Subject: Very low robot vacuum for our home range

Hello,

We sell small household appliances under our own brand and have them made under contract. Many of our customers live in small flats, where dust collects under beds and sofas that ordinary robots cannot enter. We want a square, very thin robot vacuum cleaner for hard floors, with an infrared remote. We plan 50,000 a year.

It must pass under furniture 36 mm off the floor and between chair legs 280 mm apart, with everything that sticks out counted, and be no longer than 290 mm. Robot and remote together should stay under 900 g. It should sweep at least 8 mm beyond its sides, to reach the skirting.

The dust container holds at least 120 ml, about 50 g of dust. Our label will state 5 mbar of suction, 7 W from a 7.4 V battery, and 90 minutes on a charge. It charges within 5 hours from a 5 V micro-USB lead. It should move at 0.15 m/s or more, even on a low battery. Homes range from -10 to 45 °C.

It must notice a touch of 3 N against furniture and stop at any step down of 25 mm or more. The remote should work from 4 m.

Owners empty the container, clean the filter and free the sweeping parts of hair by hand, without tools. Batteries, in robot and remote alike, must be reachable only with a tool, because of children. The top should be gloss black, with no screws or moulding marks in sight.

The maker is a plastics moulder with a hand assembly line. Its moulds can have three slides at most, and its people work with screwdrivers and simple presses.

Please send us a proposal.

Regards,
Product management

**Design reasoning**

Heights are measured from the floor. The front is -y, and x runs to the sides.

**What the brief demands**

- Height rules everything: 36 mm less the gap under the body, two skins and the air path.
- I plan on 720 g for the robot and 35 g for the remote. The floor load is 0.72 × 9.81 = 7.1 N.
- Power: fan 3.5 W, two wheel motors 2 W, two brush motors 1 W, electronics 0.5 W. Sum 7 W.
- Load cases: driving, stalling against furniture, a bump at full speed, and a bin pulled out daily.

**1. A suction slot, with no roller**

A 25 mm roller with a 2 mm roof would fill nearly all the height under the deck, so the bin could not lie over it. Losing 30 mm of the bin's length costs about 119 × 30 × 14.6 mm = 52 ml and leaves some 86 ml. A 70 × 8 mm slot with two side brushes lets the bin lie over it.

The stack there is: underside 3 mm, suction deck 10.9, bin seat 12.9, lid 28.8 to 30.1, hatch 30.4 to 32.5. The button is highest, at 32.7 mm.

The bin's inside is about 8,900 mm² × 22.9 mm = 204 ml. Two floor steps take 40 ml, the filter's seat 21 ml, and draft, webs and rim about 5 ml. About 138 ml remains.

**2. A fan that lies flat**

An upright impeller could be only 24 mm across between floor and deck. For the same tip speed it would need 11,000 × 52 / 24 = 23,800 rpm. A flat 52 mm impeller at 11,000 rpm runs at 30 m/s at its tip. Half of 1.2 × 30² is 540 Pa, just over the 5 mbar asked, if the impeller turns all of that into pressure. Its motor ends at 29.8 mm, so it stands in an opening of the shell's deck, under the top panel.

Air goes through slot, rubber flap, bin, mesh and pleated filter, floor duct, fan and tail grille. Two 3 mm foam gaskets are squeezed to 2 mm under the bin.

**3. One gearbox, used four times**

Wheels and brushes could each have their own gearbox, at the price of a second set of precise moulds. Instead, three stages of 9 to 34 teeth, module 0.5, give 53.9 to 1 for all four.

- **Wheels:** 9,000 rpm gives 167 rpm, or 0.23 m/s on 26 mm tyres. Rated torque is 15 mNm per wheel, 2.3 N for both; stall is 55 mNm, or 8.5 N. Rolling on a hard floor takes well under 1 N, so tyre grip is the limit.
- **Brushes:** rated torque of 11 mNm is 0.2 N at the 55 mm bristle tip. Bristle drag must be measured.
- **Teeth:** at stall the last mesh carries 55 / 8.5 = 6.5 N. With a form factor of 0.3, that is 6.5 / (2.5 × 0.5 × 0.3) = 17 MPa, which acetal and PA6 bear: they yield at about 60 MPa and, when moist, 40 MPa.
- **Bearings:** each 3 mm stainless shaft runs in two oil-filled bronze bushes. The housings are acetal, which tolerates oil and press fits better than ABS.

The brush gearboxes stand upright. A 15 mm motor would reach 30.7 mm and hit the panel at 30.4 mm. The 12 mm type ends at 27.7 mm, and its terminals at 29.4 mm.

**4. Wheels that follow the floor**

Each wheel gearbox swings on a 2 mm pin 43 mm ahead of the axle, and drops 4 degrees, or 3 mm. A spring of 1.5 N, 61 mm from the pin, gives 1.5 × 61 / 43 = 2.1 N at the tyre. The robot's weight holds both arms on their upper stops if its centre of mass is less than about 40 mm ahead of the axle. A trailing caster carries the front. Its roller snaps out downward for cleaning.

**5. Bumper and drop sensing**

The bumper moves 2.5 mm on slotted arms. Two sprung paddles push it out and cut a light beam near half stroke. With 0.85 N springs it takes about 1.6 N to start and 2 N to trigger. A bump at full speed brings 19 mJ, against about 2 mJ needed to trigger. Infrared sensors behind three windows look ahead and to both sides.

Three drop sensors look down. Wedge lenses tilt emitter and receiver 19 degrees toward each other. On the floor their axes lie about 2 mm apart; 25 mm further down they have crossed and lie about 15 mm apart, so the signal collapses. The front sensor is 26 mm ahead of the trailing caster's contact, which leaves 0.11 s to stop. Just after reversing, the caster still points forward, and only 14 mm or 0.06 s is left, so the controller must start off slowly there.

**6. A bin released by a pinch**

The hatch lifts off two pairs of magnets. Under it, two leaves of the bin hook 0.65 mm under the shell. They sit midway between the gaskets, so both are pressed evenly. Freeing a barb takes about 2.4 mm at the leaf's top, where 2.8 mm is free, at 0.9% strain; ABS bears about 1.5% repeatedly. The lid clicks on with four loops. Each brush pulls off an O-ring detent.

**7. Battery, boards and leads**

Two 18650 cells lie side by side; stacked, they would be 37 mm high. They hold 7.4 × 2 = 14.8 Wh, or 2.1 hours at 7 W. A thermistor lead lets the charger refuse a cold or hot pack.

The main board lies over the caster. The control board sits under the button, with charger, USB socket and main switch. Link and power leads run beside the bin under three hooks, and wheel leads have slack at the arms. Nothing is wired to the top shell, so it lifts away freely.

**8. A clean top**

A gloss panel bonded on the shell covers its sprue mark and motor openings. Six screws enter from below.

**Making, at 50,000 a year**

- ABS mouldings for chassis, covers, bin and fan housing. The bumper's three windows use all three permitted slides; the chassis grille needs one.
- Acetal and PA6 mouldings for gears, housings, hubs and impeller. Gear teeth and bore lie in one mould half, so that they run true.
- PC for windows, lenses and button; TPE for the gathering strip and the tyres, which are moulded over their hubs.
- Shafts headed from drawn wire; springs coiled; foam, felt and rubber die-cut; the remote's keypad pressed in silicone.
- Bought: motors, cells, bushes, pins, screws, magnets, filter media, bristle tufts and connectors.

**Assembly and service**

1. Build the four gearboxes; add encoders and wheels to two.
2. Fit caster, drop sensors and suction mouth to the chassis.
3. Fit gearboxes, fan, paddles, sensors and boards from above, and plug in all leads but the battery's.
4. Add wheel springs, lower the bumper, then close the shell, which traps bumper and wheel pivots.
5. From below, plug in the battery, then fit it, its door and the brushes.
6. Insert the bin and lay on the hatch.

The battery comes out after two screws, and the remote's cell after one.

**Check against the brief**

- 36 mm gap: met, 32.7 mm.
- 280 mm between legs: met, 250 mm over the bristles.
- 290 mm length: met, 263 mm with the bristles.
- 900 g: 755 g estimated; to be weighed.
- 8 mm beyond the sides: met, 11 mm.
- 120 ml: met, about 138 ml.
- 5 mbar: to be tested at 7.4 V; the margin is thin. If the fan slows with the battery, 6 V leaves 540 × (6 / 7.4)² = 355 Pa, which a label given for 7.4 V allows. If the test falls short, the fan needs a faster motor.
- 7 W at 7.4 V: the budget comes to just 7 W, and a faster fan would add to it; to be measured with the bristles' drag.
- 90 minutes: met by calculation, 2.1 hours with a new pack, 1.7 at 80% of its capacity.
- Charging in 5 hours: 2 Ah at 0.6 A is 3.3 hours plus the final taper; to be tested.
- 0.15 m/s: met, about 0.17 m/s at 6 V, where the motor at rated torque turns 12,000 × 6 / 7.4 − 3,000 = 6,700 rpm.
- -10 to 45 °C: missed for charging, which is blocked while the pack is below 0 °C or above 45 °C, and charging warms it above the room; running in the cold is to be tested. Question to the buyer: may the robot be charged only in rooms above 0 °C and a few degrees below 45 °C?
- 3 N touch: from the front about 2 N plus friction, to be tested; missed for a push square from the side or from behind, which does not move the bumper. There the controller must notice by the encoders that the wheels slow; whether 3 N shows has to be tested. In line with the axle a square push has no lever to slow them, so the sides there need switches of their own.
- 25 mm step: to be tested on dark and glossy floors, and just after reversing; open when backing, where no sensor looks.
- Remote at 4 m: to be tested. The LED's 100 mA pulses need a capacitor beside the coin cell, and the losses in window and light pipe must be worked out.
- Cleaning without tools, batteries behind screws: met.
- Screwdrivers and simple presses: missed, as panel, windows, lenses and foams are glued, and encoder boards soldered to the wheel motors. The buyer must tell us whether the maker can add benches for both.
- Clean gloss top: no screws show. Button and receiver window are moulded in the smoked PC of the bumper's windows, as grey ones would stand out from the black; the button's lamp and the remote's range are to be tested through it. The trimmed gate marks on the edges of panel and hatch are to be judged on the first samples.

Weak spots I accept:

- The gearboxes clear the floor by 2.4 mm, so rug edges stop the robot.
- It is not made for an adult standing on it. For the battery I do not accept that, as crushed cells can burn: shell and chassis must carry a step past the cells, with ribs to be worked out and tested, at some cost in weight.
- No drop sensor looks backward, so it may only reverse over ground it has just crossed. I accept this only once the controller is proven to keep to it, turns included; otherwise a rear sensor must be added.
- About 12 mm of a room's corner stays out of the bristles' reach.
- Battery and fan lie behind the axle, so the caster's load must be checked on the first sample.

Open points, not yet in the model that follows:

- Battery safe under a step: holds up release.
- Touch noticed at sides and rear: holds up release.
- Steps when backing, by a proven controller or a rear sensor: holds up release.

design.py (build123d, millimetres) builds the pieces and their assembly, and ends with product, the parts list, where each made piece names the folder of its shop programs. Its other words: bodies: what moves as one, the first standing still; joins: how the copies of a body hold; joints: a tree, each at 0 in the pose drawn; stops: copies that meet at the end of a range; couples: gears, screws, belts and cables; followers: pushed along until they touch; rolls: how it runs on the floor; springs: their two ends; cables: drawn only; order: each copy with the way it comes from, and how far; show: about six seconds of the product at work; along: threaded on before the wire is fixed; beside: lies by the product; limbs: a latch, tab or flap that bends as part of its piece; yearly: how many are made in a year; spec: the ratings, loads, sizes and flows of such a product; drives: what moves each axis; tools: tool points with their payload; tolerances: datums, sizes and fits that matter, by piece. Part 1 of 3:

FILE: design.py
"""Ultra-thin square robot vacuum with its remote. The bumper faces -y; the robot's left is +x."""
import math
from functools import cache

from build123d import *


SIDES = (1, -1)  # left, right
DRAFT, SHUT_OFF = 0.6, 3  # degrees: the least, and where the mould's halves shut on each other
PRESS_ACETAL, PRESS_TOUGH = 0.012, 0.025  # interference of steel and bronze in acetal, and in PA6, as a share of the diameter
KNURL, KNURL_FIT = 0.07, 0.02  # how far a knurl stands over its shaft, and its hole lies under it, on the diameter
LEAD_IN = 0.3
CUT = Mode.SUBTRACT

# Plan outlines: half width, nose, tail, front and rear corner radii, radii of the bowed front and rear
BODY = (114, -129, 129, 48, 14, 900, 360)
PANEL = (100, -115, 119, 35, 46, 890, 380)
BEVEL, LEDGE, LEDGE_H = 1.3, 5.7, 1  # round the panel: width of its bevel; width and height of the ledge under it
Z_UNDER, Z_FLOOR, Z_SPLIT, Z_RIM, Z_TOP = 3, 4.6, 24, 30.4, 32.5
WALL, SKIN, RIB, SIDE_DRAFT = 1.6, 1.8, 1.3, 2.5
Z_CEILING = Z_RIM - WALL
SHOULDER_Y, NOSE_INSET, APRON_INSET = -53.5, 8.9, 2.9

# Bumper
Z_BUMPER, Z_BUMPER_TOP, BUMPER_END_Y, FLANGE, TRAVEL = 2.5, 31.2, -57, 8, 2.5
WINDOW_W, WINDOW_H, WINDOW_Z, CORNER_ANGLE = 30.6, 12.4, 19.5, 27
CORNER_WINDOW_L, CORNER_WINDOW_Y = 31.2, -98.6  # seen from the side
ARM_W, Z_ARM, Z_TAB, TAB_Y, TAB_X = 10, 22.2, 19, -65, 100  # slotted arms and side tabs
Z_ARM_TOP = Z_SPLIT - 0.2

# Top
HATCH_W, HATCH_L, HATCH_R, HATCH_Y, GAP = 139.5, 92, 13, -10.25, 0.3
SCOOP_R, SCOOP_DEPTH, SCOOP_IN = 15, 6, 7
BUTTON_W, BUTTON_L, BUTTON_Y, BUTTON_TRAVEL = 24.5, 19.5, 61, 0.25
Z_BUTTON_FLANGE = Z_RIM - 0.4  # clear of the panel, so that nothing holds the switch down
Z_BUTTON_LEDGE = Z_CEILING - 2 * BUTTON_TRAVEL
INSET_W, INSET_L, INSET_Y, Z_INSET = 8.6, 9, -87.2, Z_RIM - 1.1
LIGHT_PIPE_D, Z_LIGHT_PIPE = 4, 27.1  # from the inset down to the remote's receiver
MAGNET_D, MAGNET_H, MAGNETS = 4, 1.5, [(s * 66, HATCH_Y + s * 33.5) for s in SIDES]
PANEL_PEGS = [(-85, -88), (85, 88), (-85, 88)]
SHELL_SPRUE, DIMPLE_D, DIMPLE = (-30, 46), 8, 0.5  # dimples clear the hidden sprue marks

# Tapping screws and their bosses
PILOT, CLEAR, BOSS, HEAD_ROOM, SCREW_L = 1.6, 2.3, 4.2, 4.4, 6
ARM_POST = (27, -108.5)
SHELL_SCREWS = [(s * x, y) for x, y in (ARM_POST, (103, -44), (98, 102)) for s in SIDES]
SHELL_BOSS, Z_SHELL_SCREW, Z_TUBE = 5.4, 20.6, 22.1

# Gearbox of wheels and brushes, z along the output shaft, the motor toward -x
MODULE, PINION, WHEEL, SHIFT, BACKLASH = 0.5, 9, 34, 0.45, 0.1
STAGE = WHEEL / PINION
CENTRES = MODULE * (PINION + WHEEL) / 2
SECOND_X, FIRST_X, MOTOR_X = -CENTRES, -2 * CENTRES, -3 * CENTRES
FACE, LEVEL, Z_FIRST = 2.5, 3, 1.7
CASE_WALL, CASE_R, CASE_END_R = 1.2, 10.6, 8
Z_CASE, Z_MOTOR, Z_DOME, Z_NECK = 6.1, 7.4, 11.9, 14.9
CASE_SCREWS, CASE_LUGS = [(10.5, 7.2), (-39.5, -6.2)], [(11.5, -7), (-40.5, 7)]
PIVOT_X, PIVOT_D, PIVOT_L, EYE_L, TAIL_X, TAIL_SEAT, TAIL_PEG = -43, 2, 16, 12, 18, 1.5, 4.1
PIN_D, PIN_L, Z_PIN, SHAFT_D, SHAFT_FLAT = 1.5, 12, 0.5, 3, 2.5
BUSH_D, BUSH_L, BUSH_LIP = 5, 2.5, 1  # each bush goes in from the inside, against a lip
Z_COVER_BUSH = Z_NECK - BUSH_LIP - BUSH_L
WHEEL_SHAFT, BRUSH_SHAFT = (0.5, 23.5), (-5.5, 14.5)  # from, to
Z_OUTPUT, Z_WHEEL_SEAT = Z_FIRST + 2 * LEVEL, Z_NECK + 0.4
COLLAR_D, COLLAR = 4.6, (Z_OUTPUT + FACE, Z_COVER_BUSH - 0.3)  # the output gear is pressed up to it, and it runs against the cover's bush
SHAFT_KNURL = (Z_OUTPUT + 0.1, COLLAR[0] - 0.3)  # under the output gear
BORE_FLOOR = 0.7  # closes the pinion's bore, as the stop for its shaft
MOTOR_L, MOTOR_SCREWS, TERMINALS = 15, [(0, 4.5), (0, -4.5)], [(0, 4), (0, -4)]  # N20 motor face: two M1.6, 9 apart
BRUSH_MOTOR_L, TERMINAL_L = 12, 1.7  # the upright N10 has the same face and terminals
Z_ENCODER = Z_MOTOR + MOTOR_L

# Wheels and caster
WHEEL_R, RIM_R, WHEEL_W, Z_WHEEL, TREADS = 13, 10.5, 11, 14.5, 20
WHEEL_WEB = 7.4  # the outer face of the hub's web, from the inner edge
CLIP_D, CLIP_T, CLIP_GROOVE, GROOVE_W, Z_WHEEL_CLIP = 6, 0.6, 2.3, 0.7, Z_WHEEL + WHEEL_WEB + 0.2  # DIN 6799 2.3
AXLE_Y, DRIVE_X, DROP = 24, 77, 4
PIVOT_Y, SPRING_X, SPRING_Y = AXLE_Y + PIVOT_X, DRIVE_X + (Z_CASE + Z_MOTOR) / 2, AXLE_Y + TAIL_X
CHEEKS = [(s * (DRIVE_X + x), PIVOT_Y) for s in SIDES for x in (-1.1, EYE_L + 1.1)]
Z_CHEEK = WHEEL_R + PIVOT_D / 2 + 0.15
WHEEL_WELL_X, WHEEL_WELL_FRONT, WHEEL_WELL_REAR = DRIVE_X - 3.4, PIVOT_Y - 4 - RIB, SPRING_Y + 4
STOP_X, Z_STOP, Z_TYRE_STOP = DRIVE_X + Z_DOME - 0.9, WHEEL_R + CASE_R - 0.1, 2 * WHEEL_R + 1
CASTER_Y, TRAIL, ROLLER_R, ROLLER_W, Z_FORK, Z_SOCKET = -84, 6, 5, 8, 12.1, 18.2
STEM_D, STEM_HEAD_D, STEM_HEAD_H, Z_STEM_FOOT, Z_STEM_HEAD = 2, 3.4, 0.8, 9.3, Z_SOCKET + 0.2
STEM_KNURL = (Z_STEM_FOOT + 0.4, Z_FORK - 0.3)
ROLLER_PIN_L, ROLLER_SNAP, Z_FORK_DECK = 12, 0.15, 2 * ROLLER_R + 0.3
FORK_SLIT, FORK_GAP = 1, 0.6  # parts each cheek into two springy jaws; room over the deck for the stem's tilt
SPRING_OD, SPRING_WIRE = 4.4, 0.35
WHEEL_SPRING_L, PADDLE_SPRING_L = Z_CEILING - WHEEL_R - TAIL_SEAT, 11

# Side brushes
BRUSH_X, BRUSH_Y, BRUSH_R, TUFTS, TUFT_PHASE = 70, -79, 55, 4, 24
BRUSH_TEETH = (-2, 3)
BRUSH_SKEW, Z_BRUSH_DRIVE, BRUSH_WELL_R = 25, 8.3, 19
HUB_R, Z_CAP, Z_TUFT, Z_HUB, Z_HUB_TOP, Z_HUB_BOSS = 10, 2.6, 3.7, 5.3, 6.4, 7  # higher than the bumper's edge
CAP_CONE, STAKE_R, STAKE_D, STAKE_HEAD_D, STAKE_HEAD_H, Z_STAKE = 30, 7, 2, 3.2, 0.6, 5.6
FELT_D, FELT_T = 9, 1.5
RING_BORE, RING_CORD, RING_POCKET = 2.4, 1, 4.7  # the O-ring that clicks the brush onto its shaft
Z_RING = Z_TUFT + RING_CORD / 2

# Bumper paddles, from their pivot
PADDLE_X, PADDLE_Y, Z_PADDLE, PADDLE_H, TIP_R, TIP_ANGLE = 52, -104, 13.5, 6, 1.5, 74
PADDLE_SEAT, FLAG, GATE = (20, -10.5), (-10, 20), (40.1, -84.5)  # the flag cuts the beam at half stroke
PADDLE_POST_D, LEVER_T, REST_R, REST_ANGLE = 4, 2.2, 16, 0.5  # without the bumper each paddle swings on by this angle, to a rest

# Air path: slot, bin, filter, duct, fan, grille
SLOT_W, SLOT_L, SLOT_Y, OUTLET_Y = 70, 8, -32, 19.5
THROAT_W, THROAT_L, MOUTH_SCREWS = 76, 12, [(s * 45, SLOT_Y) for s in SIDES]
Z_DUCT, Z_DECK, Z_SEAT, GASKET_T, GASKET_LAND, SEAT_LAND = 9.6, 10.9, 12.9, 3, 3.5, 5
BIN_W, BIN_L, BIN_R, BIN_WALL, Z_BIN, STEP_W = 122, 84, 8, 1.3, 28.8, 100
BIN_SPRUE = (0, -7)
LATCH_Y, NOOK_W, NOOK_X = (SLOT_Y + OUTLET_Y) / 2, 25, 46.8  # a nook in each side of the bin holds a latch, midway between the gaskets
NOOK_WEB = 5  # webs fill the clefts where a nook's wall meets a step's
LATCH_W, LATCH_X, LATCH_T, BARB, Z_BARB, Z_LATCH = 20, 49.6, 1.4, 0.85, 16.9, 30
FINGER_W, FINGER_X, TRAY_X, Z_TRAY = 21, 64.9, LATCH_X + LATCH_T + 0.2, Z_BARB + 0.1  # finger wells; the barbs hook under their floors
LOOP_W, LOOP_T, LOOP_X, LOOP_BAR, Z_LOOP, LOOP_YS = 9, 1.3, BIN_W / 2 + 0.15, 2.1, 16.5, [LATCH_Y + s * 19.5 for s in SIDES]  # the lid's four catches
NIB_W, NIB = 3.8, 0.9  # the ribs that they click under
WELL_W, WELL_L, DUCT_W = 133, 86, 76
FILTER_W, FILTER_L, FILTER_R, FILTER_Y, Z_FILTER, Z_FILTER_SEAT = 95, 14.6, 2.5, 20.7, 16, 24
SEAL_W, SEAL_T, SEAL_GAP = 3, 3, 2.1  # the foam round the filter, and the gap that it is squeezed into
FLAP = (SLOT_W + 4, 18.5, 2, (0, SLOT_Y - 3.25))  # width, length, corner radius, centre
FLAP_T, FLAP_HOLE, Z_FLAP, FLAP_PEGS = 0.3, 3, Z_SEAT + BIN_WALL, [(x, SLOT_Y - 8) for x in (-28, 0, 28)]
FAN_Y, IMPELLER_R, EYE_R, BLADES, SCROLL_R, SCROLL_STEP, Z_SCROLL = 85, 26, 11, 11, 27.5, 1.4, 19
TONGUE_X, EXHAUST_Y, GRILLE = -12, 124, [(-13.6 - 3.7 * k, 126) for k in range(7)]
SCROLL_SCREWS, FAN_SCREWS = [(38, FAN_Y + 16), (-42, FAN_Y + 22), (-40.5, FAN_Y - 18)], [(22, FAN_Y + 24.3), (24, FAN_Y - 26.3), (-39.7, FAN_Y + 4)]
GRILLE_SLOT, Z_FAN_TIP = 2.3, Z_DECK + 1.5
FAN_MOTOR_D, FAN_MOTOR_L, FAN_MOTOR_SCREWS, Z_FAN_MOTOR = 24.4, 9.5, [(0, 8), (0, -8)], Z_SCROLL + RIB

# Battery of two 18650 cells
PACK_L, PACK_W, PACK_H, BAY_X, BAY_Y, Z_BAY = 68, 37, 18.6, 72, 70, 24.3
BATTERY_PAD, PAD_T = (42, 30, 2), 2  # length, width and corner radius; thickness
PLUG_BAY, PLUG_BAY_W = (45.5, 86), 9.4  # behind the pack, for its connector and the slack of its lead
PLUG_X, PLUG_Y, PLUG_L, PLUG_W, PLUG_H = 65, BAY_Y + (PACK_W + PLUG_BAY_W + 1) / 2, 14, 8.4, 5
DOOR_H, DOOR_SEAT, Z_DOOR_POST, DOOR_SCREWS = 3.1, 1.8, 12.5, [(BAY_X - 3, BAY_Y + y) for y in (24.5 + PLUG_BAY_W, -24.5)]
NOTCH_W, NOTCH_L, NOTCH_H = 3.6, 20, 1.4  # for a fingernail, at the edge of each door

# Boards. Sockets: place, the way the mouth faces in degrees from -y, poles
BOARD_T, SMALL_T = 1.2, 1
MAIN_W, MAIN_L, MAIN_Y, Z_MAIN = 108, 35, -83.5, 20.5
MAIN_SCREWS = [(s * x, y) for x, y in ((26, -97.5), (42, -69.6)) for s in SIDES]
MAIN_SOCKETS = {
    "left wheel": (50.5, -85.5, 90, 5), "right wheel": (-50.5, -85.5, -90, 5),
    "left drop": (50.5, -75.6, 90, 3), "right drop": (-50.5, -75.6, -90, 3),
    "left brush": (50.5, -94.8, 90, 2), "right brush": (-50.5, -94.8, -90, 2),
    "left eye": (36, -97.5, 0, 3), "right eye": (-36, -97.5, 0, 3),
    "front drop": (0, -97.5, 0, 3), "front eye": (12, -69.5, 180, 3), "link": (-22, -69.5, 180, 4)}
MAIN_POWER, BUZZER = (-33, -71.4, 180), (28, -73.5)
CONTROL_OUTLINE = [(-111.9, 50), (31, 50), (31, 71), (-44, 71), (-44, 80), (-111.9, 80)]
Z_CONTROL, CONTROL_SCREWS = 23, [(-95, 64), (-26, 53.5), (27, 53.5)]  # one post on the chassis, two on the fan's scroll
Z_CONTROL_TOP = Z_CONTROL + BOARD_T
CONTROL_SOCKETS = {"link": (-63.5, 53.5, 0, 4), "fan": (-33, 67.5, 180, 2)}
CONTROL_POWER = {"main": (-74, 55.4, 0), "battery": (25.8, 63, 90)}
CONTROL_CAPACITOR = (-55, 71)
USB_AT, SWITCH_AT, SWITCH_TRAVEL, Z_TACT = (-109.1, 57), (-109.3, 71), 2, Z_CONTROL_TOP + 4.3
DROP_L, EYE_BOARD_L, SENSOR_W, OPTIC_X, SENSOR_SOCKET_X, DROP_SCREWS = 33, 24, 11, -4.5, 5.5, [(-13.5, 0), (13.5, 0)]
OPTIC_PITCH, DIVIDER, LENS_W, LENS_WEDGE, Z_LENS_SEAT = 5.7, 1.2, 4.6, 32, 3.9
Z_DROP, DROP_SPOTS = 12.5, [(0, -104, 180), (97, -30.5, 180), (-97, -30.5, 0)]
FRONT_EYE_Y, CORNER_EYE_R, BAFFLES = -112.5, 29, (10, 13.5, 13.5)
HOOK_W, HOOK_L, Z_HOOK = 3.6, 3.7, 13  # over the leads between the two boards
ENCODER_W, ENCODER_LOW, ENCODER_HIGH, ENCODER_SOCKET_Y = 21, -6, 14.5, 10.2

# Remote, from its head along x, its face at z = 0
REMOTE_L, REMOTE_W, REMOTE_HEAD_H, REMOTE_H, REMOTE_KNEE = 162, 40, 7.5, 12.5, 76
REMOTE_WALL, Z_REMOTE_SPLIT, Z_REMOTE_BOARD, KEY_PROUD = 1.4, -3.6, -2.9, 1.2
SMALL_KEYS, SMALL_KEY_D = [(13.5, 11), (13.5, -11), (64, 11), (64, 0), (64, -11)], 8
RING_X, RING_D, CENTRE_KEY_D, LONG_KEY_X, LONG_KEY = 39, 32, 14, 82, (7.5, 31)
ARROWS = [(RING_X + 11.5 * x, 11.5 * y) for x, y in ((1, 0), (0, 1), (-1, 0), (0, -1))]
KEY_CONTACTS = SMALL_KEYS + ARROWS + [(RING_X, 0), (LONG_KEY_X, 0)]
PEEPHOLES = [(5.5, 8.7), (5.5, -8.7)]
REMOTE_SCREWS, Z_REMOTE_SCREW = [(55, 14), (55, -14), (155, 0)], -7.4
CELL_X, CELL_BAY_X, CELL_BAY_L, CELL_BAY_W, REMOTE_DOOR_SCREW = 133, 126, 42, 23, (102, 0)
REMOTE_DOOR_END, TONGUE_W, TONGUE_L, TONGUE_YS = CELL_BAY_X + CELL_BAY_L / 2 + 2.2, 6, 2.7, (7.5, -7.5)
EMITTER_X, EMITTER_LEAD, EMITTER_PITCH = 5.8, 0.5, 2.54  # the base of the 3 mm infrared LED
Z_EMITTER = Z_REMOTE_BOARD - SMALL_T - EMITTER_LEAD / 2
REMOTE_BOARD = (2.2, CELL_X + 12, REMOTE_W / 2 - 2.2)  # head, tail and half width
REMOTE_AT, REMOTE_TURN = (152, 150), -75


# ---------------------------------------------------------------- sketches and features

def polar(r, degrees, x=0, y=0):
    return (x + r * math.cos(math.radians(degrees)), y + r * math.sin(math.radians(degrees)))


def discs(d, *spots):
    with BuildSketch() as sketch:
        with Locations(*(spots or [(0, 0)])):
            Circle(d / 2)
    return sketch.sketch


def rects(w, h, r=0, *spots):
    with BuildSketch() as sketch:
        with Locations(*(spots or [(0, 0)])):
            RectangleRounded(w, h, r) if r else Rectangle(w, h)
    return sketch.sketch


def span(x0, x1, y0, y1, r=0):
    return rects(abs(x1 - x0), abs(y1 - y0), r, ((x0 + x1) / 2, (y0 + y1) / 2))


def polygon(points, r=0):
    with BuildSketch() as sketch:
        Polygon(*points, align=None)
        if r:
            fillet(sketch.vertices(), r)
    return sketch.sketch


def belt(*wheels, grow=0):
    """The outline of a belt round circles (x, y, radius), listed anticlockwise."""
    wheels = [(x, y, r + grow) for x, y, r in wheels]
    pairs = list(zip(wheels, wheels[1:] + wheels[:1]))
    leave = [math.degrees(math.atan2(b[1] - a[1], b[0] - a[0]) - math.acos((a[2] - b[2]) / math.dist(a[:2], b[:2]))) for a, b in pairs]
    with BuildSketch() as sketch:
        with BuildLine():
            for k, ((x, y, r), (nx, ny, nr)) in enumerate(pairs):
                wrap = (leave[k] - leave[k - 1]) % 360
                ThreePointArc(*(polar(r, leave[k] - wrap * f, x, y) for f in (1, 0.5, 0)))
                Line(polar(r, leave[k], x, y), polar(nr, leave[k], nx, ny))
        make_face()
    return sketch.sketch


def merged(sketches):
    first, *rest = sketches
    return first + rest


def both_sides(sketch):
    return sketch + sketch.mirror(Plane.YZ)


def corner_centre(outline, way):
    half, nose, tail, front_r, rear_r, front_bow, rear_bow = outline
    end, r, bow = (nose, front_r, front_bow) if way < 0 else (tail, rear_r, rear_bow)
    return half - r, end - way * (bow - math.sqrt((bow - r) ** 2 - (half - r) ** 2))


def plan(outline, inset=0):
    """Straight sides, round corners, bowed front and rear."""
    half, nose, tail, front_r, rear_r, front_bow, rear_bow = outline
    with BuildSketch() as sketch:
        with BuildLine():
            for way, end, r, bow in ((-1, nose, front_r, front_bow), (1, tail, rear_r, rear_bow)):
                x, y = corner_centre(outline, way)
                arc = [polar(r - inset, way * f * math.degrees(math.acos(x / (bow - r))), x, y) for f in (0, 0.5, 1)]
                ThreePointArc(*arc)
                ThreePointArc(*((-u, v) for u, v in arc))
                ThreePointArc(arc[2], (0, end - way * inset), (-arc[2][0], arc[2][1]))
            for s in SIDES:
                Line(*((s * (half - inset), corner_centre(outline, way)[1]) for way in (-1, 1)))
        make_face()
    return sketch.sketch


def column(sketch, z0, z1, taper=DRAFT):
    """The sketch drawn from z0 to z1, narrowing toward z1 by the draft."""
    root = Plane((0, 0, z0), z_dir=(0, 0, z1 - z0))
    solids = [Solid.extrude(face.moved(Pos(0, 0, z0)), (0, 0, z1 - z0)) for face in sketch.faces()]
    if taper:
        solids = [s.draft([f for f in s.faces() if abs(f.normal_at().Z) < 0.5], root, taper) for s in solids]
    return Part(solids)


def pad(sketch, z0, z1, taper=DRAFT, mode=Mode.ADD):
    add(column(sketch, z0, z1, taper), mode=mode)


def pocket(sketch, mouth, floor, taper=DRAFT):
    pad(sketch, mouth, floor, taper, CUT)


def bore(d, spots, z0, z1):
    pocket(discs(d, *spots), z0, z1, 0)


def lead_in(d, spots, mouth, way, size=LEAD_IN):
    """A chamfer at the mouth of a bore that runs up (1) or down (-1)."""
    for spot in spots:
        add(Solid.make_cone(d / 2 + size, d / 2 - 0.1, size + 0.1, Plane((*spot, mouth), z_dir=(0, 0, way))), mode=CUT)


def turned(profile, mode=Mode.ADD):
    """Revolves (radius, z) points about z."""
    revolve(Plane.XZ * polygon(profile), Axis.Z, mode=mode)


def level(part, z):
    return part.edges().filter_by(lambda e: abs(e.bounding_box().min.Z - z) + abs(e.bounding_box().max.Z - z) < 0.01)


def d_section(grow=0):
    return discs(SHAFT_D + grow) & span(-SHAFT_D, SHAFT_FLAT - SHAFT_D / 2 + grow / 2, -SHAFT_D, SHAFT_D)


def knurl(d, ridges=12):
    """The section of a straight knurl, rolled on a shaft of diameter d."""
    return polygon([polar((d - 0.03 if k % 2 else d + KNURL) / 2, k * 180 / ridges) for k in range(2 * ridges)])


@cache
def teeth(count):
    """Involute spur teeth of 20 degrees. The pinion is shifted out and has a tooth on +x; the wheel is shifted in and has a gap there."""
    shift, phase = (SHIFT, 0) if count == PINION else (-SHIFT, 180 / count)
    pitch, pressure = MODULE * count / 2, math.radians(20)
    base, root = pitch * math.cos(pressure), pitch + MODULE * (shift - 1.25)
    tip = pitch + MODULE * (shift + (0.75 if count == PINION else 1))
    thick = MODULE * (math.pi / 2 + 2 * shift * math.tan(pressure)) - BACKLASH / 2
    involute = lambda a: math.tan(a) - a
    half = lambda r: math.degrees(thick / 2 / pitch + involute(pressure) - involute(math.acos(min(base / r, 1))))
    flank = (root, (base + tip) / 2, tip)
    with BuildSketch() as sketch:
        with BuildLine():
            for k in range(count):
                at = phase + 360 * k / count
                for s in SIDES:
                    ThreePointArc(*(polar(r, at + s * half(r)) for r in flank))
                Line(polar(tip, at - half(tip)), polar(tip, at + half(tip)))
                Line(polar(root, at + half(root)), polar(root, at + 360 / count - half(root)))
        make_face()
    return sketch.sketch


# ---------------------------------------------------------------- where the units sit

CORNER_X, CORNER_Y = corner_centre(BODY, -1)
WHEEL_DRIVES = [Plane((s * DRIVE_X, AXLE_Y, WHEEL_R), x_dir=(0, 1, 0), z_dir=(s, 0, 0)).location for s in SIDES]
BRUSH_PLANS = [Location((s * BRUSH_X, BRUSH_Y, 0), -90 - s * BRUSH_SKEW) for s in SIDES]
GEARBOXES = WHEEL_DRIVES + [Pos(0, 0, Z_BRUSH_DRIVE) * at for at in BRUSH_PLANS]
BRUSH_POSTS = [tuple((at * Pos(*lug)).position)[:2] for at in BRUSH_PLANS for lug in CASE_LUGS]
DROP_PLANS = [Location((x, y, 0), turn) for x, y, turn in DROP_SPOTS]
WINDOW_WAYS = [(0, -1, 0), (1, 0, 0), (-1, 0, 0)]
# Plan frames whose -y looks out through a window
WINDOW_PLANS = [Location()] + [Location((s * CORNER_X, CORNER_Y, 0), s * (90 - CORNER_ANGLE)) for s in SIDES]
EYE_PLANS = [at * Pos(0, y) for at, y in zip(WINDOW_PLANS, (FRONT_EYE_Y, -CORNER_EYE_R, -CORNER_EYE_R))]
EYE_HANDS = (1, 1, -1)  # the side on which each board has its socket
PADDLES = [(s * PADDLE_X, PADDLE_Y) for s in SIDES]
SEAT_X, SEAT_Y = PADDLE_X + PADDLE_SEAT[0], PADDLE_Y + PADDLE_SEAT[1]
TIP_REACH = BODY[3] - SKIN - (Z_PADDLE - Z_BUMPER) * math.tan(math.radians(SIDE_DRAFT)) - TIP_R - 0.08
PADDLE_TIP = polar(TIP_REACH, -TIP_ANGLE, CORNER_X - PADDLE_X, CORNER_Y - PADDLE_Y)
# Plan frames on the bin well's wall, whose +x points along a wire hook
HOOK_PLANS = [Location((-48, HATCH_Y - WELL_L / 2 - WALL, 0), -90), *(Location((-WELL_W / 2 - WALL, y, 0), 180) for y in (-12, 18))]


def nose_plan(inset=0):
    """The front of chassis and shell, which the bumper clears when pushed in."""
    return Pos(0, TRAVEL) * plan(BODY, NOSE_INSET + inset)


def behind(y):
    return span(-150, 150, y, 150)


def ahead(y):
    return span(-150, 150, -150, y)


def bin_outline(grow=0):
    return rects(BIN_W + 2 * grow, BIN_L + 2 * grow, BIN_R + grow, (0, HATCH_Y))


def bin_plan(grow=0):
    return bin_outline(grow) - both_sides(span(NOOK_X + grow, BIN_W, LATCH_Y - NOOK_W / 2 + grow, LATCH_Y + NOOK_W / 2 - grow, 1 - grow))


def hatch_plan(grow=0):
    return rects(HATCH_W + 2 * grow, HATCH_L + 2 * grow, HATCH_R + grow, (0, HATCH_Y))


def throat_plan(grow=0):
    return rects(THROAT_W + 2 * grow, THROAT_L + 2 * grow, 4 + grow, (0, SLOT_Y))


def duct_plan(grow=0):
    x = DUCT_W / 2 - 3
    return belt((-x, OUTLET_Y - 3, 3), (x, OUTLET_Y - 3, 3), (x, 40, 3), (0, FAN_Y, EYE_R + 5), (-x, 40, 3), grow=grow)


def bay_plan(grow=0):
    plug_bay = span(PLUG_BAY[0] - grow, PLUG_BAY[1] + grow, BAY_Y, BAY_Y + PACK_W / 2 + 0.7 + PLUG_BAY_W + grow, 1 + grow)
    return rects(PACK_L + 1.4 + 2 * grow, PACK_W + 1.4 + 2 * grow, 1 + grow, (BAY_X, BAY_Y)) + plug_bay


def wheel_well(reach):
    """The wall that parts a wheel's opening from the electronics, out to x = reach; it leaves a wire channel beside the bin well."""
    def outline(inset):
        x, front, rear, cut = WHEEL_WELL_X + inset, WHEEL_WELL_FRONT + inset, WHEEL_WELL_REAR - inset, 6 - 0.6 * inset
        return polygon([(x, front), (reach + inset, front), (reach + inset, rear), (x + cut, rear), (x, rear - cut)])
    return outline(0) - outline(RIB)


def lens_plan(grow=0):
    """One chamber of a drop sensor, on the +x side of the divider: its round end keys the lens."""
    r = LENS_W / 2 + grow
    return discs(2 * r, (OPTIC_PITCH / 2, 0)) + span(DIVIDER / 2 - grow, OPTIC_PITCH / 2, -r, r)


def door_plan(grow=0):
    (x, y1), (_, y0) = DOOR_SCREWS
    return bay_plan(1.4 + grow) + belt((x, y0, 4), (x, y1, 4), grow=grow)


def nail_notch(door_outline, z, grow=0):
    edge = door_outline.bounding_box()
    return column(rects(NOTCH_W + 2 * grow, NOTCH_L + 2 * grow, 1 + grow, (edge.min.X, edge.center().Y)), z, z + NOTCH_H + grow, 3)


# ---------------------------------------------------------------- chassis

def chassis_tub():
    """The outer form of the chassis behind the bumper."""
    with BuildPart() as tub:
        pad(plan(BODY), Z_SPLIT, Z_UNDER, SIDE_DRAFT)
        fillet(level(tub, Z_UNDER), 2)
        pocket(ahead(SHOULDER_Y), Z_SPLIT, Z_UNDER, SIDE_DRAFT)
    return tub.part


def underside_hollows(grow=0):
    """What opens downward in the chassis; grown by a wall it gives the domes over them."""
    return [
        column(discs(2 * (BRUSH_WELL_R + grow), *((s * BRUSH_X, BRUSH_Y) for s in SIDES)), Z_UNDER, Z_BRUSH_DRIVE - 1.5 + grow, 3),
        column(discs(2 * (12.4 + grow), (0, CASTER_Y)), Z_UNDER, Z_FORK + grow, 1),
        column(door_plan(0.2 + grow), Z_UNDER, Z_UNDER + DOOR_H + grow),
        nail_notch(door_plan(), Z_UNDER, grow),
        column(bay_plan(grow), Z_UNDER, Z_BAY + grow),
        column(discs(6 + 2 * grow, *SHELL_SCREWS), Z_UNDER, Z_SHELL_SCREW + min(grow * 1.1, Z_TUBE - Z_SHELL_SCREW)),
        column(discs(HEAD_ROOM + 2 * grow, *MOUTH_SCREWS), Z_UNDER, Z_UNDER + DOOR_SEAT + grow)]


def wheel_opening():
    case = span(DRIVE_X - 0.4, DRIVE_X + EYE_L + 0.4, PIVOT_Y - 1, AXLE_Y + 15, 1)
    wheel = span(DRIVE_X + 6, DRIVE_X + Z_WHEEL + WHEEL_W + 0.9, AXLE_Y - WHEEL_R - 1.2, AXLE_Y + 14.2, 1)
    return case + wheel


def battery_lead_window():
    """The harness comes down into the plug bay here."""
    return column(span(PLUG_BAY[0] - 3, PLUG_BAY[0] + 8, PLUG_Y - 4.2, PLUG_Y + 4.2, 1), Z_BAY + 3, 19, 3)


def hook_windows():
    """Through the floor, up to the underside of each wire hook."""
    return [at * column(span(-0.6, HOOK_L + 0.8, -HOOK_W / 2 - 0.75, HOOK_W / 2 + 0.75), Z_UNDER, Z_HOOK, SHUT_OFF) for at in HOOK_PLANS]


def grille_slots():
    """Closed at the top, so that each bar is held at both ends."""
    slots = rects(GRILLE_SLOT, Z_SCROLL - Z_DECK, 0.8, *((x, (Z_SCROLL + Z_DECK) / 2) for x, _ in GRILLE))
    return [Solid.extrude(face, (0, 8, 0)) for face in (Plane.XZ.offset(-EXHAUST_Y + 1) * slots).faces()]


def make_chassis():
    lug_z = Z_BRUSH_DRIVE + Z_CASE
    with BuildPart() as chassis:
        # Tub, apron under the bumper, and nose wall
        add(chassis_tub())
        pocket(plan(BODY, WALL) & (behind(SHOULDER_Y + RIB) + nose_plan(WALL)), Z_SPLIT, Z_FLOOR, SIDE_DRAFT)
        pad(Pos(0, TRAVEL) * plan(BODY, APRON_INSET) & ahead(SHOULDER_Y), Z_UNDER, Z_FLOOR, 0)
        pad((nose_plan(-0.2) - nose_plan(WALL + 0.1)) & ahead(SHOULDER_Y + 1), Z_FLOOR, Z_SPLIT)
        for dome in underside_hollows(1.4):
            add(dome)
        # Bin well, air duct and floor ribs
        well = rects(WELL_W + 2 * WALL, WELL_L + 2 * WALL, 8, (0, HATCH_Y)) - rects(WELL_W, WELL_L, 8 - WALL, (0, HATCH_Y))
        pad(well - span(-DUCT_W / 2 - 3, DUCT_W / 2 + 3, 0, 50), Z_FLOOR, Z_SPLIT)
        pad(duct_plan(RIB) - duct_plan(), Z_FLOOR, Z_DUCT)
        pad(rects(1.1, 62, 0, (-56, 76), (-76, 76)) + rects(52, 1.1, 0, (-72, 62), (-72, 86)), Z_FLOOR, Z_FLOOR + 3, 0)
        # Wheel wells with a guide for each spring, wheel guards and pivot cheeks
        add(column(both_sides(wheel_well(BODY[0])), Z_FLOOR, Z_SPLIT, 0.5) & column(plan(BODY, WALL / 2), Z_SPLIT, Z_UNDER, SIDE_DRAFT))
        pad(both_sides(span(SPRING_X - 3.9, SPRING_X + 3.9, SPRING_Y - 2.8, WHEEL_WELL_REAR - 0.1)), Z_FLOOR, Z_SPLIT, 0.5)
        pocket(both_sides(discs(SPRING_OD + 1, (SPRING_X, SPRING_Y)) + span(SPRING_X - 1.3, SPRING_X + 1.3, SPRING_Y - 4, SPRING_Y)), Z_SPLIT, Z_FLOOR, 0.5)
        pocket(both_sides(span(WHEEL_WELL_X - 1, WHEEL_WELL_X + 2, PIVOT_Y + 4.2, PIVOT_Y + 15)), Z_SPLIT, Z_SPLIT - 3, 3)  # for the wheel's lead
        guard_x = DRIVE_X + Z_WHEEL + WHEEL_W + 1.2
        guard = span(guard_x - 11, guard_x + WALL, AXLE_Y - 16.1, AXLE_Y + 16.1, 2) - span(guard_x - 15, guard_x, AXLE_Y - 14.5, AXLE_Y + 14.5, 1)
        pad(both_sides(guard), Z_FLOOR, Z_SPLIT - 2)
        cheeks = span(WHEEL_WELL_X + 0.3, DRIVE_X - 0.15, PIVOT_Y - 4.5, PIVOT_Y + 4) + span(DRIVE_X + EYE_L + 0.15, DRIVE_X + EYE_L + 3.4, PIVOT_Y - 4.5, PIVOT_Y + 4)
        pad(both_sides(cheeks), Z_FLOOR, Z_CHEEK)
        # Posts for brush drives, boards, drop sensors, fan, paddles, caster and battery door
        drop_posts = [tuple((at * Pos(x - OPTIC_X, y)).position)[:2] for at in DROP_PLANS for x, y in DROP_SCREWS]
        posts = [(BRUSH_POSTS, lug_z), (MAIN_SCREWS, Z_MAIN), (CONTROL_SCREWS[:1], Z_CONTROL), (drop_posts, Z_DROP), (SCROLL_SCREWS, Z_DUCT), (DOOR_SCREWS, Z_DOOR_POST)]
        for spots, top in posts:
            pad(discs(BOSS + 0.3, *spots), Z_FLOOR, top)
        pad(rects(7, 1.1, 0, *PADDLES) + rects(1.1, 7, 0, *PADDLES), Z_FLOOR, Z_PADDLE - PADDLE_H / 2 - 0.2)
        pad(discs(PADDLE_POST_D + 0.1, *PADDLES), Z_FLOOR, Z_PADDLE + PADDLE_H / 2 + 0.2, 0.5)
        pad(discs(STEM_D + 3.2, (0, CASTER_Y)), Z_FORK + 1, Z_SOCKET)
        pad(Location((0, CASTER_Y, 0), 45) * (rects(26, 1.1) + rects(1.1, 26)), Z_FORK + 1, Z_FORK + 3.6, 0)
        # Each brush drive drops between two lugs, and over a peg in its pivot's eye
        pad(merged(at * rects(4, 1.4, 0, (-2, CASE_R + 0.7), (-2, -CASE_R - 0.7)) for at in BRUSH_PLANS), Z_BRUSH_DRIVE - 0.5, Z_BRUSH_DRIVE + 2, 5)
        pad(merged(at * discs(3.4, (PIVOT_X, 0)) for at in BRUSH_PLANS), Z_FLOOR, Z_BRUSH_DRIVE - 0.2)
        pad(merged(at * discs(PIVOT_D + 0.1, (PIVOT_X, 0)) for at in BRUSH_PLANS), Z_BRUSH_DRIVE - 0.2, Z_BRUSH_DRIVE + 2, 5)
        # Black holders of the drop sensors: the divider between emitter and receiver runs from the board down to the underside
        holder = belt((-OPTIC_PITCH / 2, 0, LENS_W / 2 + RIB), (OPTIC_PITCH / 2, 0, LENS_W / 2 + RIB)) + span(DROP_SCREWS[0][0] - OPTIC_X, 0, -1.6, 1.6)
        pad(merged(at * holder for at in DROP_PLANS), Z_FLOOR, Z_DROP)
        pocket(merged(at * both_sides(lens_plan(0.08)) for at in DROP_PLANS), Z_DROP, Z_LENS_SEAT, 0.5)
        pocket(merged(at * both_sides(lens_plan(-0.4)) for at in DROP_PLANS), Z_LENS_SEAT, Z_UNDER, 0)
        # Wire hooks
        pad(merged(at * span(-0.6, HOOK_L, -HOOK_W / 2, HOOK_W / 2) for at in HOOK_PLANS), Z_HOOK, Z_HOOK + RIB, 3)
        add(hook_windows(), mode=CUT)
        # Cradles of the paddle springs
        back = SEAT_Y + PADDLE_SPRING_L
        cradle = span(SEAT_X - 3.8, SEAT_X + 3.8, back - 4, back + 1.4) - span(SEAT_X - 2.4, SEAT_X + 2.4, back - 5, back - 0.1)
        pad(both_sides(cradle), Z_FLOOR, Z_PADDLE + 3)
        pad(both_sides(span(SEAT_X - 3, SEAT_X + 3, back - 2.6, back + 0.5)), Z_FLOOR, Z_PADDLE - SPRING_OD / 2 - 0.1)
        # Slotted posts of the obstacle boards
        frames = [at * Pos(-hand * OPTIC_X, SMALL_T / 2) for at, hand in zip(EYE_PLANS, EYE_HANDS)]
        pad(merged(at * rects(2.9, 3.9, 0.6, (-EYE_BOARD_L / 2 - 0.25, 0), (EYE_BOARD_L / 2 + 0.25, 0)) for at in frames), Z_FLOOR, Z_SPLIT - 2)
        pocket(merged(at * rects(EYE_BOARD_L + 0.5, SMALL_T + 0.4) for at in frames), Z_SPLIT - 2, WINDOW_Z - SENSOR_W / 2, 0.5)
        # Hollows from below, and openings in the floor
        for hollow in underside_hollows():
            add(hollow, mode=CUT)
        sound_slots = rects(1.6, 11, 0.7, *((BUZZER[0] + 3.2 * k, BUZZER[1]) for k in (-1.5, -0.5, 0.5, 1.5)))
        pocket(merged([both_sides(wheel_opening()), throat_plan(1.1), sound_slots]), Z_FLOOR, Z_UNDER, 0)
        pocket(discs(DIMPLE_D, BIN_SPRUE), Z_FLOOR, Z_FLOOR - DIMPLE, 0)
        add(battery_lead_window(), mode=CUT)
        # Notches for bumper arms and tabs, paddles and sensor beams; exhaust grille
        arms = span(ARM_POST[0] - ARM_W / 2 - 0.5, ARM_POST[0] + ARM_W / 2 + 0.5, -122, ARM_POST[1] - 5)
        tabs = span(TAB_X + 2, BODY[0], TAB_Y - 1, TAB_Y + 1 + TRAVEL)
        pocket(both_sides(arms + tabs), Z_SPLIT, Z_TAB - 0.15, 1)
        pocket(both_sides(span(PADDLE_X + 12, PADDLE_X + 30, -122, SEAT_Y + 4.5)), Z_SPLIT, Z_PADDLE - PADDLE_H / 2 - 0.7, 1)
        pocket(merged(at * span(-7, 7, -14, -2.5) for at in EYE_PLANS), Z_SPLIT, WINDOW_Z - 4.5, 1)
        add(grille_slots(), mode=CUT)
        # Rests that keep the paddles and their springs in place until the bumper is on
        lever = Location((PADDLE_X, PADDLE_Y, 0), math.degrees(math.atan2(*PADDLE_TIP[::-1])) - REST_ANGLE)
        pad(both_sides(lever * discs(3.2, (REST_R, -LEVER_T / 2 - 1.51))), Z_FLOOR, Z_PADDLE + 2)
        # Baffles keep each emitter's reflection in its window off the receiver
        baffles = [at * (span(-0.65, 0.65, -1.5, 1 - reach) + span(-1.9, 1.9, -reach, 1.4 - reach)) for at, reach in zip(EYE_PLANS, BAFFLES)]
        pad(merged(baffles), Z_FLOOR, WINDOW_Z + 3.5, 0.5)
        # Pivot seats, bores and pilot holes
        seat = belt((PIVOT_Y, WHEEL_R + 0.1, PIVOT_D / 2 + 0.1), (PIVOT_Y, WHEEL_R + 4, PIVOT_D / 2 + 0.2))
        for x, _ in CHEEKS:
            extrude(Plane.YZ.offset(x) * seat, 1.1, both=True, mode=CUT)
        bore(STEM_D + 0.2, [(0, CASTER_Y)], Z_FORK, Z_SOCKET)
        lead_in(STEM_D + 0.2, [(0, CASTER_Y)], Z_SOCKET, -1)
        bore(FELT_D + 0.4, [(s * BRUSH_X, BRUSH_Y) for s in SIDES], Z_UNDER, Z_BRUSH_DRIVE)
        bore(2.9, SHELL_SCREWS, Z_SHELL_SCREW, Z_TUBE)
        bore(CLEAR, MOUTH_SCREWS, Z_UNDER, Z_DUCT)
        for spots, top in posts[:-1]:
            bore(PILOT, spots, top, max(top - SCREW_L - 0.5, Z_UNDER + 1.2))
        bore(PILOT, PADDLES, Z_PADDLE + PADDLE_H, Z_PADDLE - PADDLE_H / 2 - 0.5)
        bore(PILOT, DOOR_SCREWS, Z_UNDER, Z_DOOR_POST - 1)
    return chassis.part


def door(outline, inside, screws):
    """A shallow tray with a sunk seat for each screw; its outer face lies on z = 0."""
    pad(outline, 0, DOOR_H, 1)
    pocket(inside, DOOR_H, RIB, 1)
    pocket(discs(HEAD_ROOM, *screws), 0, DOOR_SEAT, 1)
    bore(CLEAR, screws, 0, DOOR_H)


def make_battery_door():
    with BuildPart() as cover:
        door(door_plan(), bay_plan(), DOOR_SCREWS)
    return cover.part


def make_battery_pad():
    with BuildPart() as foam:
        pad(rects(*BATTERY_PAD), 0, PAD_T, 0)
    return foam.part


# ---------------------------------------------------------------- top shell, panel, hatch, button

def nose_trim(inset=0):
    return column(nose_plan(inset) + behind(SHOULDER_Y + inset), Z_SPLIT, Z_TOP, SIDE_DRAFT)


def shell_form(inset=0):
    """Skirt, rim and deck; inset by a wall it gives the room under them."""
    with BuildPart() as form:
        pad(plan(BODY, inset), Z_SPLIT, Z_RIM - inset, SIDE_DRAFT)
        if inset:
            chamfer(level(form, Z_RIM - inset), 0.5)
        else:
            fillet(level(form, Z_RIM), 2.4)
        add(nose_trim(inset), mode=Mode.INTERSECT)
    return form.part


def bin_opening(grow=0):
    """With a finger well beside each latch, and notches for the lid's catches and thumb tab."""
    notches = [(2 * FINGER_X, FINGER_W, LATCH_Y), (2 * (LOOP_X + LOOP_T + 1), LOOP_YS[0] - LOOP_YS[1] + LOOP_W + 2, LATCH_Y), (16, HATCH_L - 1, HATCH_Y)]
    return merged([bin_outline(0.8 + grow), *(rects(w + 2 * grow, h + 2 * grow, 1 + grow, (0, y)) for w, h, y in notches)])


def finger_wells():
    """The room in the two trays, which are open toward the bin."""
    return column(rects(2 * FINGER_X, FINGER_W, 1, (0, LATCH_Y)), Z_SPLIT, Z_TRAY + RIB, SHUT_OFF)


def button_opening():
    return column(rects(BUTTON_W + 3.6, BUTTON_L + 3.6, 4.5, (0, BUTTON_Y)), Z_RIM, Z_BUTTON_LEDGE, 2)


def shell_tongues():
    with BuildPart() as tongues:
        places = [Location((s * BODY[0], y, 0), 90 - 90 * s) for s in SIDES for y in (-19, 40, 98)] + [Location((0, BODY[2], 0), 90)]
        pad(merged(at * span(-WALL - 3.2, -WALL - 0.2, -0.6, 0.6) for at in places), Z_RIM - 1.2, Z_SPLIT - 2, 0.5)
        chamfer(level(tongues, Z_SPLIT - 2).filter_by(lambda e: e.length < 2), 1)
        pad(merged(at * span(-WALL - 1, -WALL + 0.5, -0.55, 0.55) for at in places), Z_CEILING + 0.1, Z_SPLIT + 0.2, 0.5)  # webs to the skirt
    return tongues.part


def scoops(grow=0):
    """The two finger scoops: shallow spherical dishes, up to the face that they are sunk in."""
    r, deep = (SCOOP_R ** 2 + SCOOP_DEPTH ** 2) / (2 * SCOOP_DEPTH) + grow, SCOOP_DEPTH + (0 if grow else 1)
    rim = math.degrees(math.asin(deep / r - 1))
    with BuildPart() as dish:
        with BuildSketch(Plane.YZ):
            with BuildLine():
                arc = ThreePointArc(*(polar(r, a, 0, r) for a in (-90, (rim - 90) / 2, rim)))
                Polyline(arc @ 1, (0, deep), arc @ 0)
            make_face()
        revolve(axis=Axis.Z)
    return [Location((0, HATCH_Y + s * (HATCH_L / 2 + GAP - SCOOP_IN), Z_TOP - SCOOP_DEPTH - grow), 90 + 90 * s) * dish.part for s in SIDES]


def make_top_shell():
    """Only its skirt, rim and finger scoops show."""
    tongues = shell_tongues()
    with BuildPart() as shell:
        add(shell_form())
        add(shell_form(WALL), mode=CUT)
        # Collar round the bin, finger scoops and magnet cups
        pad(bin_opening(1.4), Z_CEILING, Z_SPLIT)
        add([scoop & shell_form() for scoop in scoops(WALL)])
        pad(discs(9.4, *MAGNETS), Z_CEILING, Z_RIM - 2 * MAGNET_H - WALL)
        add(scoops(), mode=CUT)
        pocket(bin_opening(0.1), Z_RIM, Z_SPLIT)
        pad(both_sides(span(TRAY_X - 0.07, FINGER_X + RIB, LATCH_Y - FINGER_W / 2 - RIB, LATCH_Y + FINGER_W / 2 + RIB, 1.2)), Z_SPLIT, Z_TRAY)
        add(finger_wells(), mode=CUT)
        bore(7, MAGNETS, Z_RIM, Z_RIM - MAGNET_H - 0.2)
        bore(MAGNET_D + 0.1, MAGNETS, Z_RIM, Z_RIM - 2 * MAGNET_H - 0.2)
        # Openings in the deck for button, receiver window, pegs, motors and tall parts of the control board
        pad(both_sides(span(BUTTON_W / 2 - 0.5, BUTTON_W / 2 + 3.1, BUTTON_Y - 5, BUTTON_Y + 5)), Z_CEILING, Z_BUTTON_LEDGE - 1.2)  # the button cannot fall through
        add(button_opening(), mode=CUT)
        openings = [rects(INSET_W + 5, INSET_L + 5, 2.5, (0, INSET_Y)), discs(2.7, *PANEL_PEGS),
                    discs(FAN_MOTOR_D + 3, (0, FAN_Y)), discs(9, CONTROL_CAPACITOR),
                    *(Location((x, y, 0), turn) * span(-6, 6, -12, 4, 2) for x, y, turn in CONTROL_POWER.values()),
                    *(at * belt((MOTOR_X, 0, 8), (MOTOR_X + 26, 0, 7)) for at in BRUSH_PLANS)]
        pocket(merged(openings), Z_CEILING, Z_RIM, 0)
        # Notches for USB socket and main switch
        pocket(rects(6, 8.6, 0, (-BODY[0], USB_AT[1])) + rects(6, 7.6, 0, (-BODY[0], SWITCH_AT[1])), Z_SPLIT, Z_SPLIT + 3.3, 3)
        # Screw bosses
        pad(discs(SHELL_BOSS + 0.15, *SHELL_SCREWS), Z_CEILING, Z_TUBE)
        bore(2.1, SHELL_SCREWS, Z_TUBE, Z_CEILING + 0.5)
        # Ribs that close the wheel wells, and hold down the wheel pivots and obstacle boards
        pad(both_sides(wheel_well(BODY[0] - WALL + 0.4) + span(WHEEL_WELL_X + 0.5, DRIVE_X - 0.8, PIVOT_Y - 4.5, PIVOT_Y + 3.2)), Z_CEILING + 0.2, Z_SPLIT + 0.2, 0.5)
        pad(rects(RIB, 7, 0, *CHEEKS) + both_sides(span(DRIVE_X + EYE_L + 1, DRIVE_X + EYE_L + 5, PIVOT_Y - 0.75, PIVOT_Y + 0.75)), Z_CEILING, Z_CHEEK + 0.2, 0.5)
        pad(both_sides(rects(RIB - 0.2, 2, 0, (CHEEKS[1][0], PIVOT_Y - 4))), Z_CEILING, Z_SPLIT + 0.3, 0.5)
        pad(merged(at * Pos(-hand * OPTIC_X - hand * 8, 1.5) * rects(1.1, 4) for at, hand in zip(EYE_PLANS, EYE_HANDS)), Z_CEILING, WINDOW_Z + SENSOR_W / 2 + 0.2, 0.5)
        # Each wheel arm bears on a short T over its axle; under a foot the tyre meets two ribs as well. A cone finds each spring
        pad(both_sides(span(STOP_X - 0.9, STOP_X + 0.9, AXLE_Y - 10, AXLE_Y + 1) + span(STOP_X - 2.5, STOP_X + 2.5, AXLE_Y - 1.5, AXLE_Y)), Z_CEILING, Z_STOP)
        pad(both_sides(rects(WALL, 12, 0, *((DRIVE_X + Z_WHEEL + WHEEL_W / 2 + 2 * s, AXLE_Y) for s in SIDES))), Z_CEILING, Z_TYRE_STOP)
        pad(discs(3.3, *((s * SPRING_X, SPRING_Y) for s in SIDES)), Z_CEILING, Z_CEILING - 4, 15)
        # Stiffening ribs, and tongues that set the shell in the chassis
        pad(rects(1, 30, 0, (-30, 98), (30, 98), (-18, -83), (18, -83)) + rects(140, 1, 0, (0, 104)), Z_CEILING, Z_CEILING - 2, 0)
        add(tongues)
    return shell.part


def panel_openings():
    return merged([hatch_plan(GAP), rects(BUTTON_W + 0.5, BUTTON_L + 0.5, 3.25, (0, BUTTON_Y)), rects(INSET_W + 0.2, INSET_L + 0.2, 1.1, (0, INSET_Y))])


def make_top_panel():
    with BuildPart() as panel:
        pad(plan(PANEL, -LEDGE), Z_RIM, Z_RIM + LEDGE_H, 3)
        pad(plan(PANEL, -BEVEL), Z_RIM + LEDGE_H, Z_TOP, 40)
        fillet(level(panel, Z_TOP), 1.5)
        add(nose_trim(0.1), mode=Mode.INTERSECT)
        add(scoops(), mode=CUT)
        pocket(panel_openings(), Z_TOP, Z_RIM, 0)
        pad(discs(2.4, *PANEL_PEGS), Z_RIM, Z_RIM - 1.4, 5)
        pocket(discs(DIMPLE_D, SHELL_SPRUE), Z_RIM, Z_RIM + DIMPLE, 0)
    return panel.part


def make_hatch():
    with BuildPart() as hatch:
        pad(hatch_plan(), Z_RIM, Z_TOP, 1)
        fillet(level(hatch, Z_TOP), 0.4)
        pad(discs(6.4, *MAGNETS), Z_RIM, Z_RIM - MAGNET_H, 1)
        bore(MAGNET_D + 0.1, MAGNETS, Z_RIM - MAGNET_H, Z_RIM)
    return hatch.part

def make_button():
    top, under = Z_TOP + 0.2, Z_BUTTON_FLANGE - 1.2
    with BuildPart() as button:
        pad(rects(BUTTON_W, BUTTON_L, 3), Z_BUTTON_FLANGE, top, 0)
        fillet(level(button, top), 0.5)
        pad(rects(BUTTON_W + 2.6, BUTTON_L + 2.6, 4), Z_BUTTON_FLANGE, under, 0)
        pocket(rects(BUTTON_W - 2.8, BUTTON_L - 2.8, 1.6), under, top - 1.4, 1)
        pad(discs(2.4), top - 1.4, Z_TACT, 1)
    return button.part


def make_inset():
    with BuildPart() as inset:
        pad(rects(INSET_W, INSET_L, 1), Z_RIM, Z_TOP, 0)
        pad(rects(INSET_W + 4, INSET_L + 4, 2), Z_RIM, Z_INSET, 0)
        pad(discs(LIGHT_PIPE_D), Z_INSET, Z_LIGHT_PIPE)  # carries slanting light down; its frosted end lights the receiver
    return inset.part


# ---------------------------------------------------------------- bumper and windows

def bumper_layer(inset, z_top=Z_BUMPER_TOP):
    return column(plan(BODY, inset), Z_BUMPER, z_top, SIDE_DRAFT)


def flange_opening():
    return column(plan(BODY, FLANGE), Z_BUMPER_TOP, Z_ARM_TOP, 3)


def window_prism(k, grow=0, depth=36):
    """Window k (front, left, right), drawn outward through the bumper along its slide."""
    out = Vector(WINDOW_WAYS[k])
    start, width = ((out.X * (CORNER_X + 15), CORNER_WINDOW_Y), CORNER_WINDOW_L) if k else ((0, BODY[1] + 6), WINDOW_W)
    face = Plane((*start, WINDOW_Z), x_dir=(-out.Y, out.X, 0), z_dir=out) * rects(width + 2 * grow, WINDOW_H + 2 * grow, 1.8 + grow)
    return Solid.extrude(face.face(), out * depth)


def make_bumper():
    z_flange = Z_BUMPER_TOP - SKIN
    x, y = ARM_POST
    with BuildPart() as bumper:
        add(bumper_layer(0))
        fillet(level(bumper, Z_BUMPER_TOP), 2.6)
        add(bumper_layer(SKIN, z_flange), mode=CUT)
        # Webs of the two slotted arms and the side tabs
        webs = rects(RIB, 14, 0, *((x + s * (ARM_W - RIB) / 2, y - 14.5) for s in SIDES)) + span(TAB_X, BODY[0], TAB_Y - 0.8, TAB_Y + 0.8)
        add(column(both_sides(webs), z_flange, Z_TAB) & bumper_layer(SKIN / 2))
        add(flange_opening(), mode=CUT)
        fillet(bumper.faces().sort_by(Axis.Z)[-1].inner_wires()[0].edges(), 0.7)
        arm = span(x - ARM_W / 2 + 0.2, x + ARM_W / 2 - 0.2, y - 11, y + 5.4, 1)
        slot = belt((x, y - TRAVEL + 0.1, SHELL_BOSS / 2 + 0.15), (x, y - 0.1, SHELL_BOSS / 2 + 0.15))
        pad(both_sides(arm - slot), Z_ARM_TOP, Z_ARM, 0)
        pocket(behind(BUMPER_END_Y), Z_BUMPER, Z_BUMPER_TOP, -DRAFT)
        for k in range(3):
            add(window_prism(k, 0.15), mode=CUT)
    return bumper.part


def window(k):
    """A pane flush with the bumper, and a flange behind it."""
    with BuildPart() as pane:
        add((window_prism(k) & bumper_layer(0.1)) - bumper_layer(SKIN + 0.5))
        add((window_prism(k, 1.6) & bumper_layer(SKIN + 0.03)) - bumper_layer(SKIN + 1.1))
        add(window_prism(k, -1.3) & bumper_layer(1.5), mode=CUT)
    return pane.part


def make_front_window():
    return window(0)


def make_left_window():
    return window(1)


def make_right_window():
    with BuildPart() as pane:
        mirror(window(1), Plane.YZ)
    return pane.part


def make_paddle():
    """Symmetric about z = 0, so that it is turned over for the other side. Carbon black makes its flag opaque to infrared.."""
    (sx, sy), (fx, fy) = PADDLE_SEAT, FLAG
    lever = merged([discs(7), belt((0, 0, LEVER_T / 2), (*PADDLE_TIP, LEVER_T / 2)), discs(2 * TIP_R, PADDLE_TIP), span(sx - 2.4, sx + 2.4, sy - 1.6, sy), span(sx - 0.6, sx + 1.2, sy - 4, sy - 1),
                    belt((0, 0, 0.9), (fx + 5, fy, 0.8)), belt((fx, fy, 0.8), (fx + 5, fy, 0.8))])
    with BuildPart() as paddle:
        for s in SIDES:
            pad(lever, 0, s * PADDLE_H / 2, 0.5)
        extrude(Plane.XZ.offset(-sy + 0.5) * discs(3.2, (sx, 0)), -3.5)
        bore(PADDLE_POST_D + 0.2, [(0, 0)], -PADDLE_H, PADDLE_H)
    return paddle.part


# ---------------------------------------------------------------- gearbox

def case_plan(grow=0):
    return belt((0, 0, CASE_R), (FIRST_X, 0, CASE_R), grow=grow) + belt((FIRST_X, 0, CASE_R - 0.4), (MOTOR_X, 0, CASE_END_R), grow=grow)


def ears(spots, r):
    return [belt((x, y, r), (x - math.copysign(3.5, x), y - math.copysign(2.5, y), r)) for x, y in spots]


def dome_plan(grow=0):
    return belt((0, 0, CASE_R), (SECOND_X, 0, CASE_R), grow=grow) + belt((SECOND_X, 0, CASE_R - 0.6), (FIRST_X, 0, 4.8), grow=grow)


def make_gear_case():
    second = Z_FIRST + LEVEL
    with BuildPart() as case:
        pad(merged([case_plan(), *ears(CASE_SCREWS, 2.2), belt((PIVOT_X, 0, 2.2), (MOTOR_X - 2, 0, 5))]), Z_CASE, 0, 1)
        for end in (0, EYE_L):
            pad(discs(4.8, (PIVOT_X, 0)), Z_CASE, end, 1)
        pocket(case_plan(-CASE_WALL), Z_CASE, CASE_WALL, 1)
        # Thrust bosses of the three gears
        pad(discs(3.8, (FIRST_X, 0)), CASE_WALL, Z_FIRST - 0.2, 0)
        pad(discs(3.4, (SECOND_X, 0)), CASE_WALL, second - 0.2)
        pad(discs(BUSH_D + 2.8), CASE_WALL, second - 0.5, 1)
        pad(discs(BUSH_D + 2.5) & span(0, 5, -5, 5), second - 0.5, second + LEVEL - 0.2)
        pocket(discs(SHAFT_D + 0.4), BUSH_LIP, 0, 3)
        pocket(discs(2.4, (MOTOR_X, 0)), CASE_WALL, CASE_WALL - 0.3, 0)  # clears the pinion's gate mark
        bore(BUSH_D * (1 - PRESS_ACETAL), [(0, 0)], BUSH_LIP, BUSH_LIP + BUSH_L)
        pocket(discs(BUSH_D + 0.3), second + LEVEL, BUSH_LIP + BUSH_L, 1.5)
        bore(PIN_D * (1 - PRESS_ACETAL), [(FIRST_X, 0), (SECOND_X, 0)], Z_PIN, Z_CASE)  # the cover carries the pins' other ends
        bore(1, [(FIRST_X, 0), (SECOND_X, 0)], 0, Z_PIN)
        bore(PIVOT_D * (1 - PRESS_ACETAL), [(PIVOT_X, 0)], 0, EYE_L)  # the closed ends of the chassis' cheeks trap this pin
        for end, way in ((0, 1), (EYE_L, -1)):  # lead-ins
            pocket(discs(PIVOT_D + 0.2, (PIVOT_X, 0)), end, end + 3.5 * way, 1)
        bore(PILOT, CASE_SCREWS, 0, Z_CASE)
    return case.part
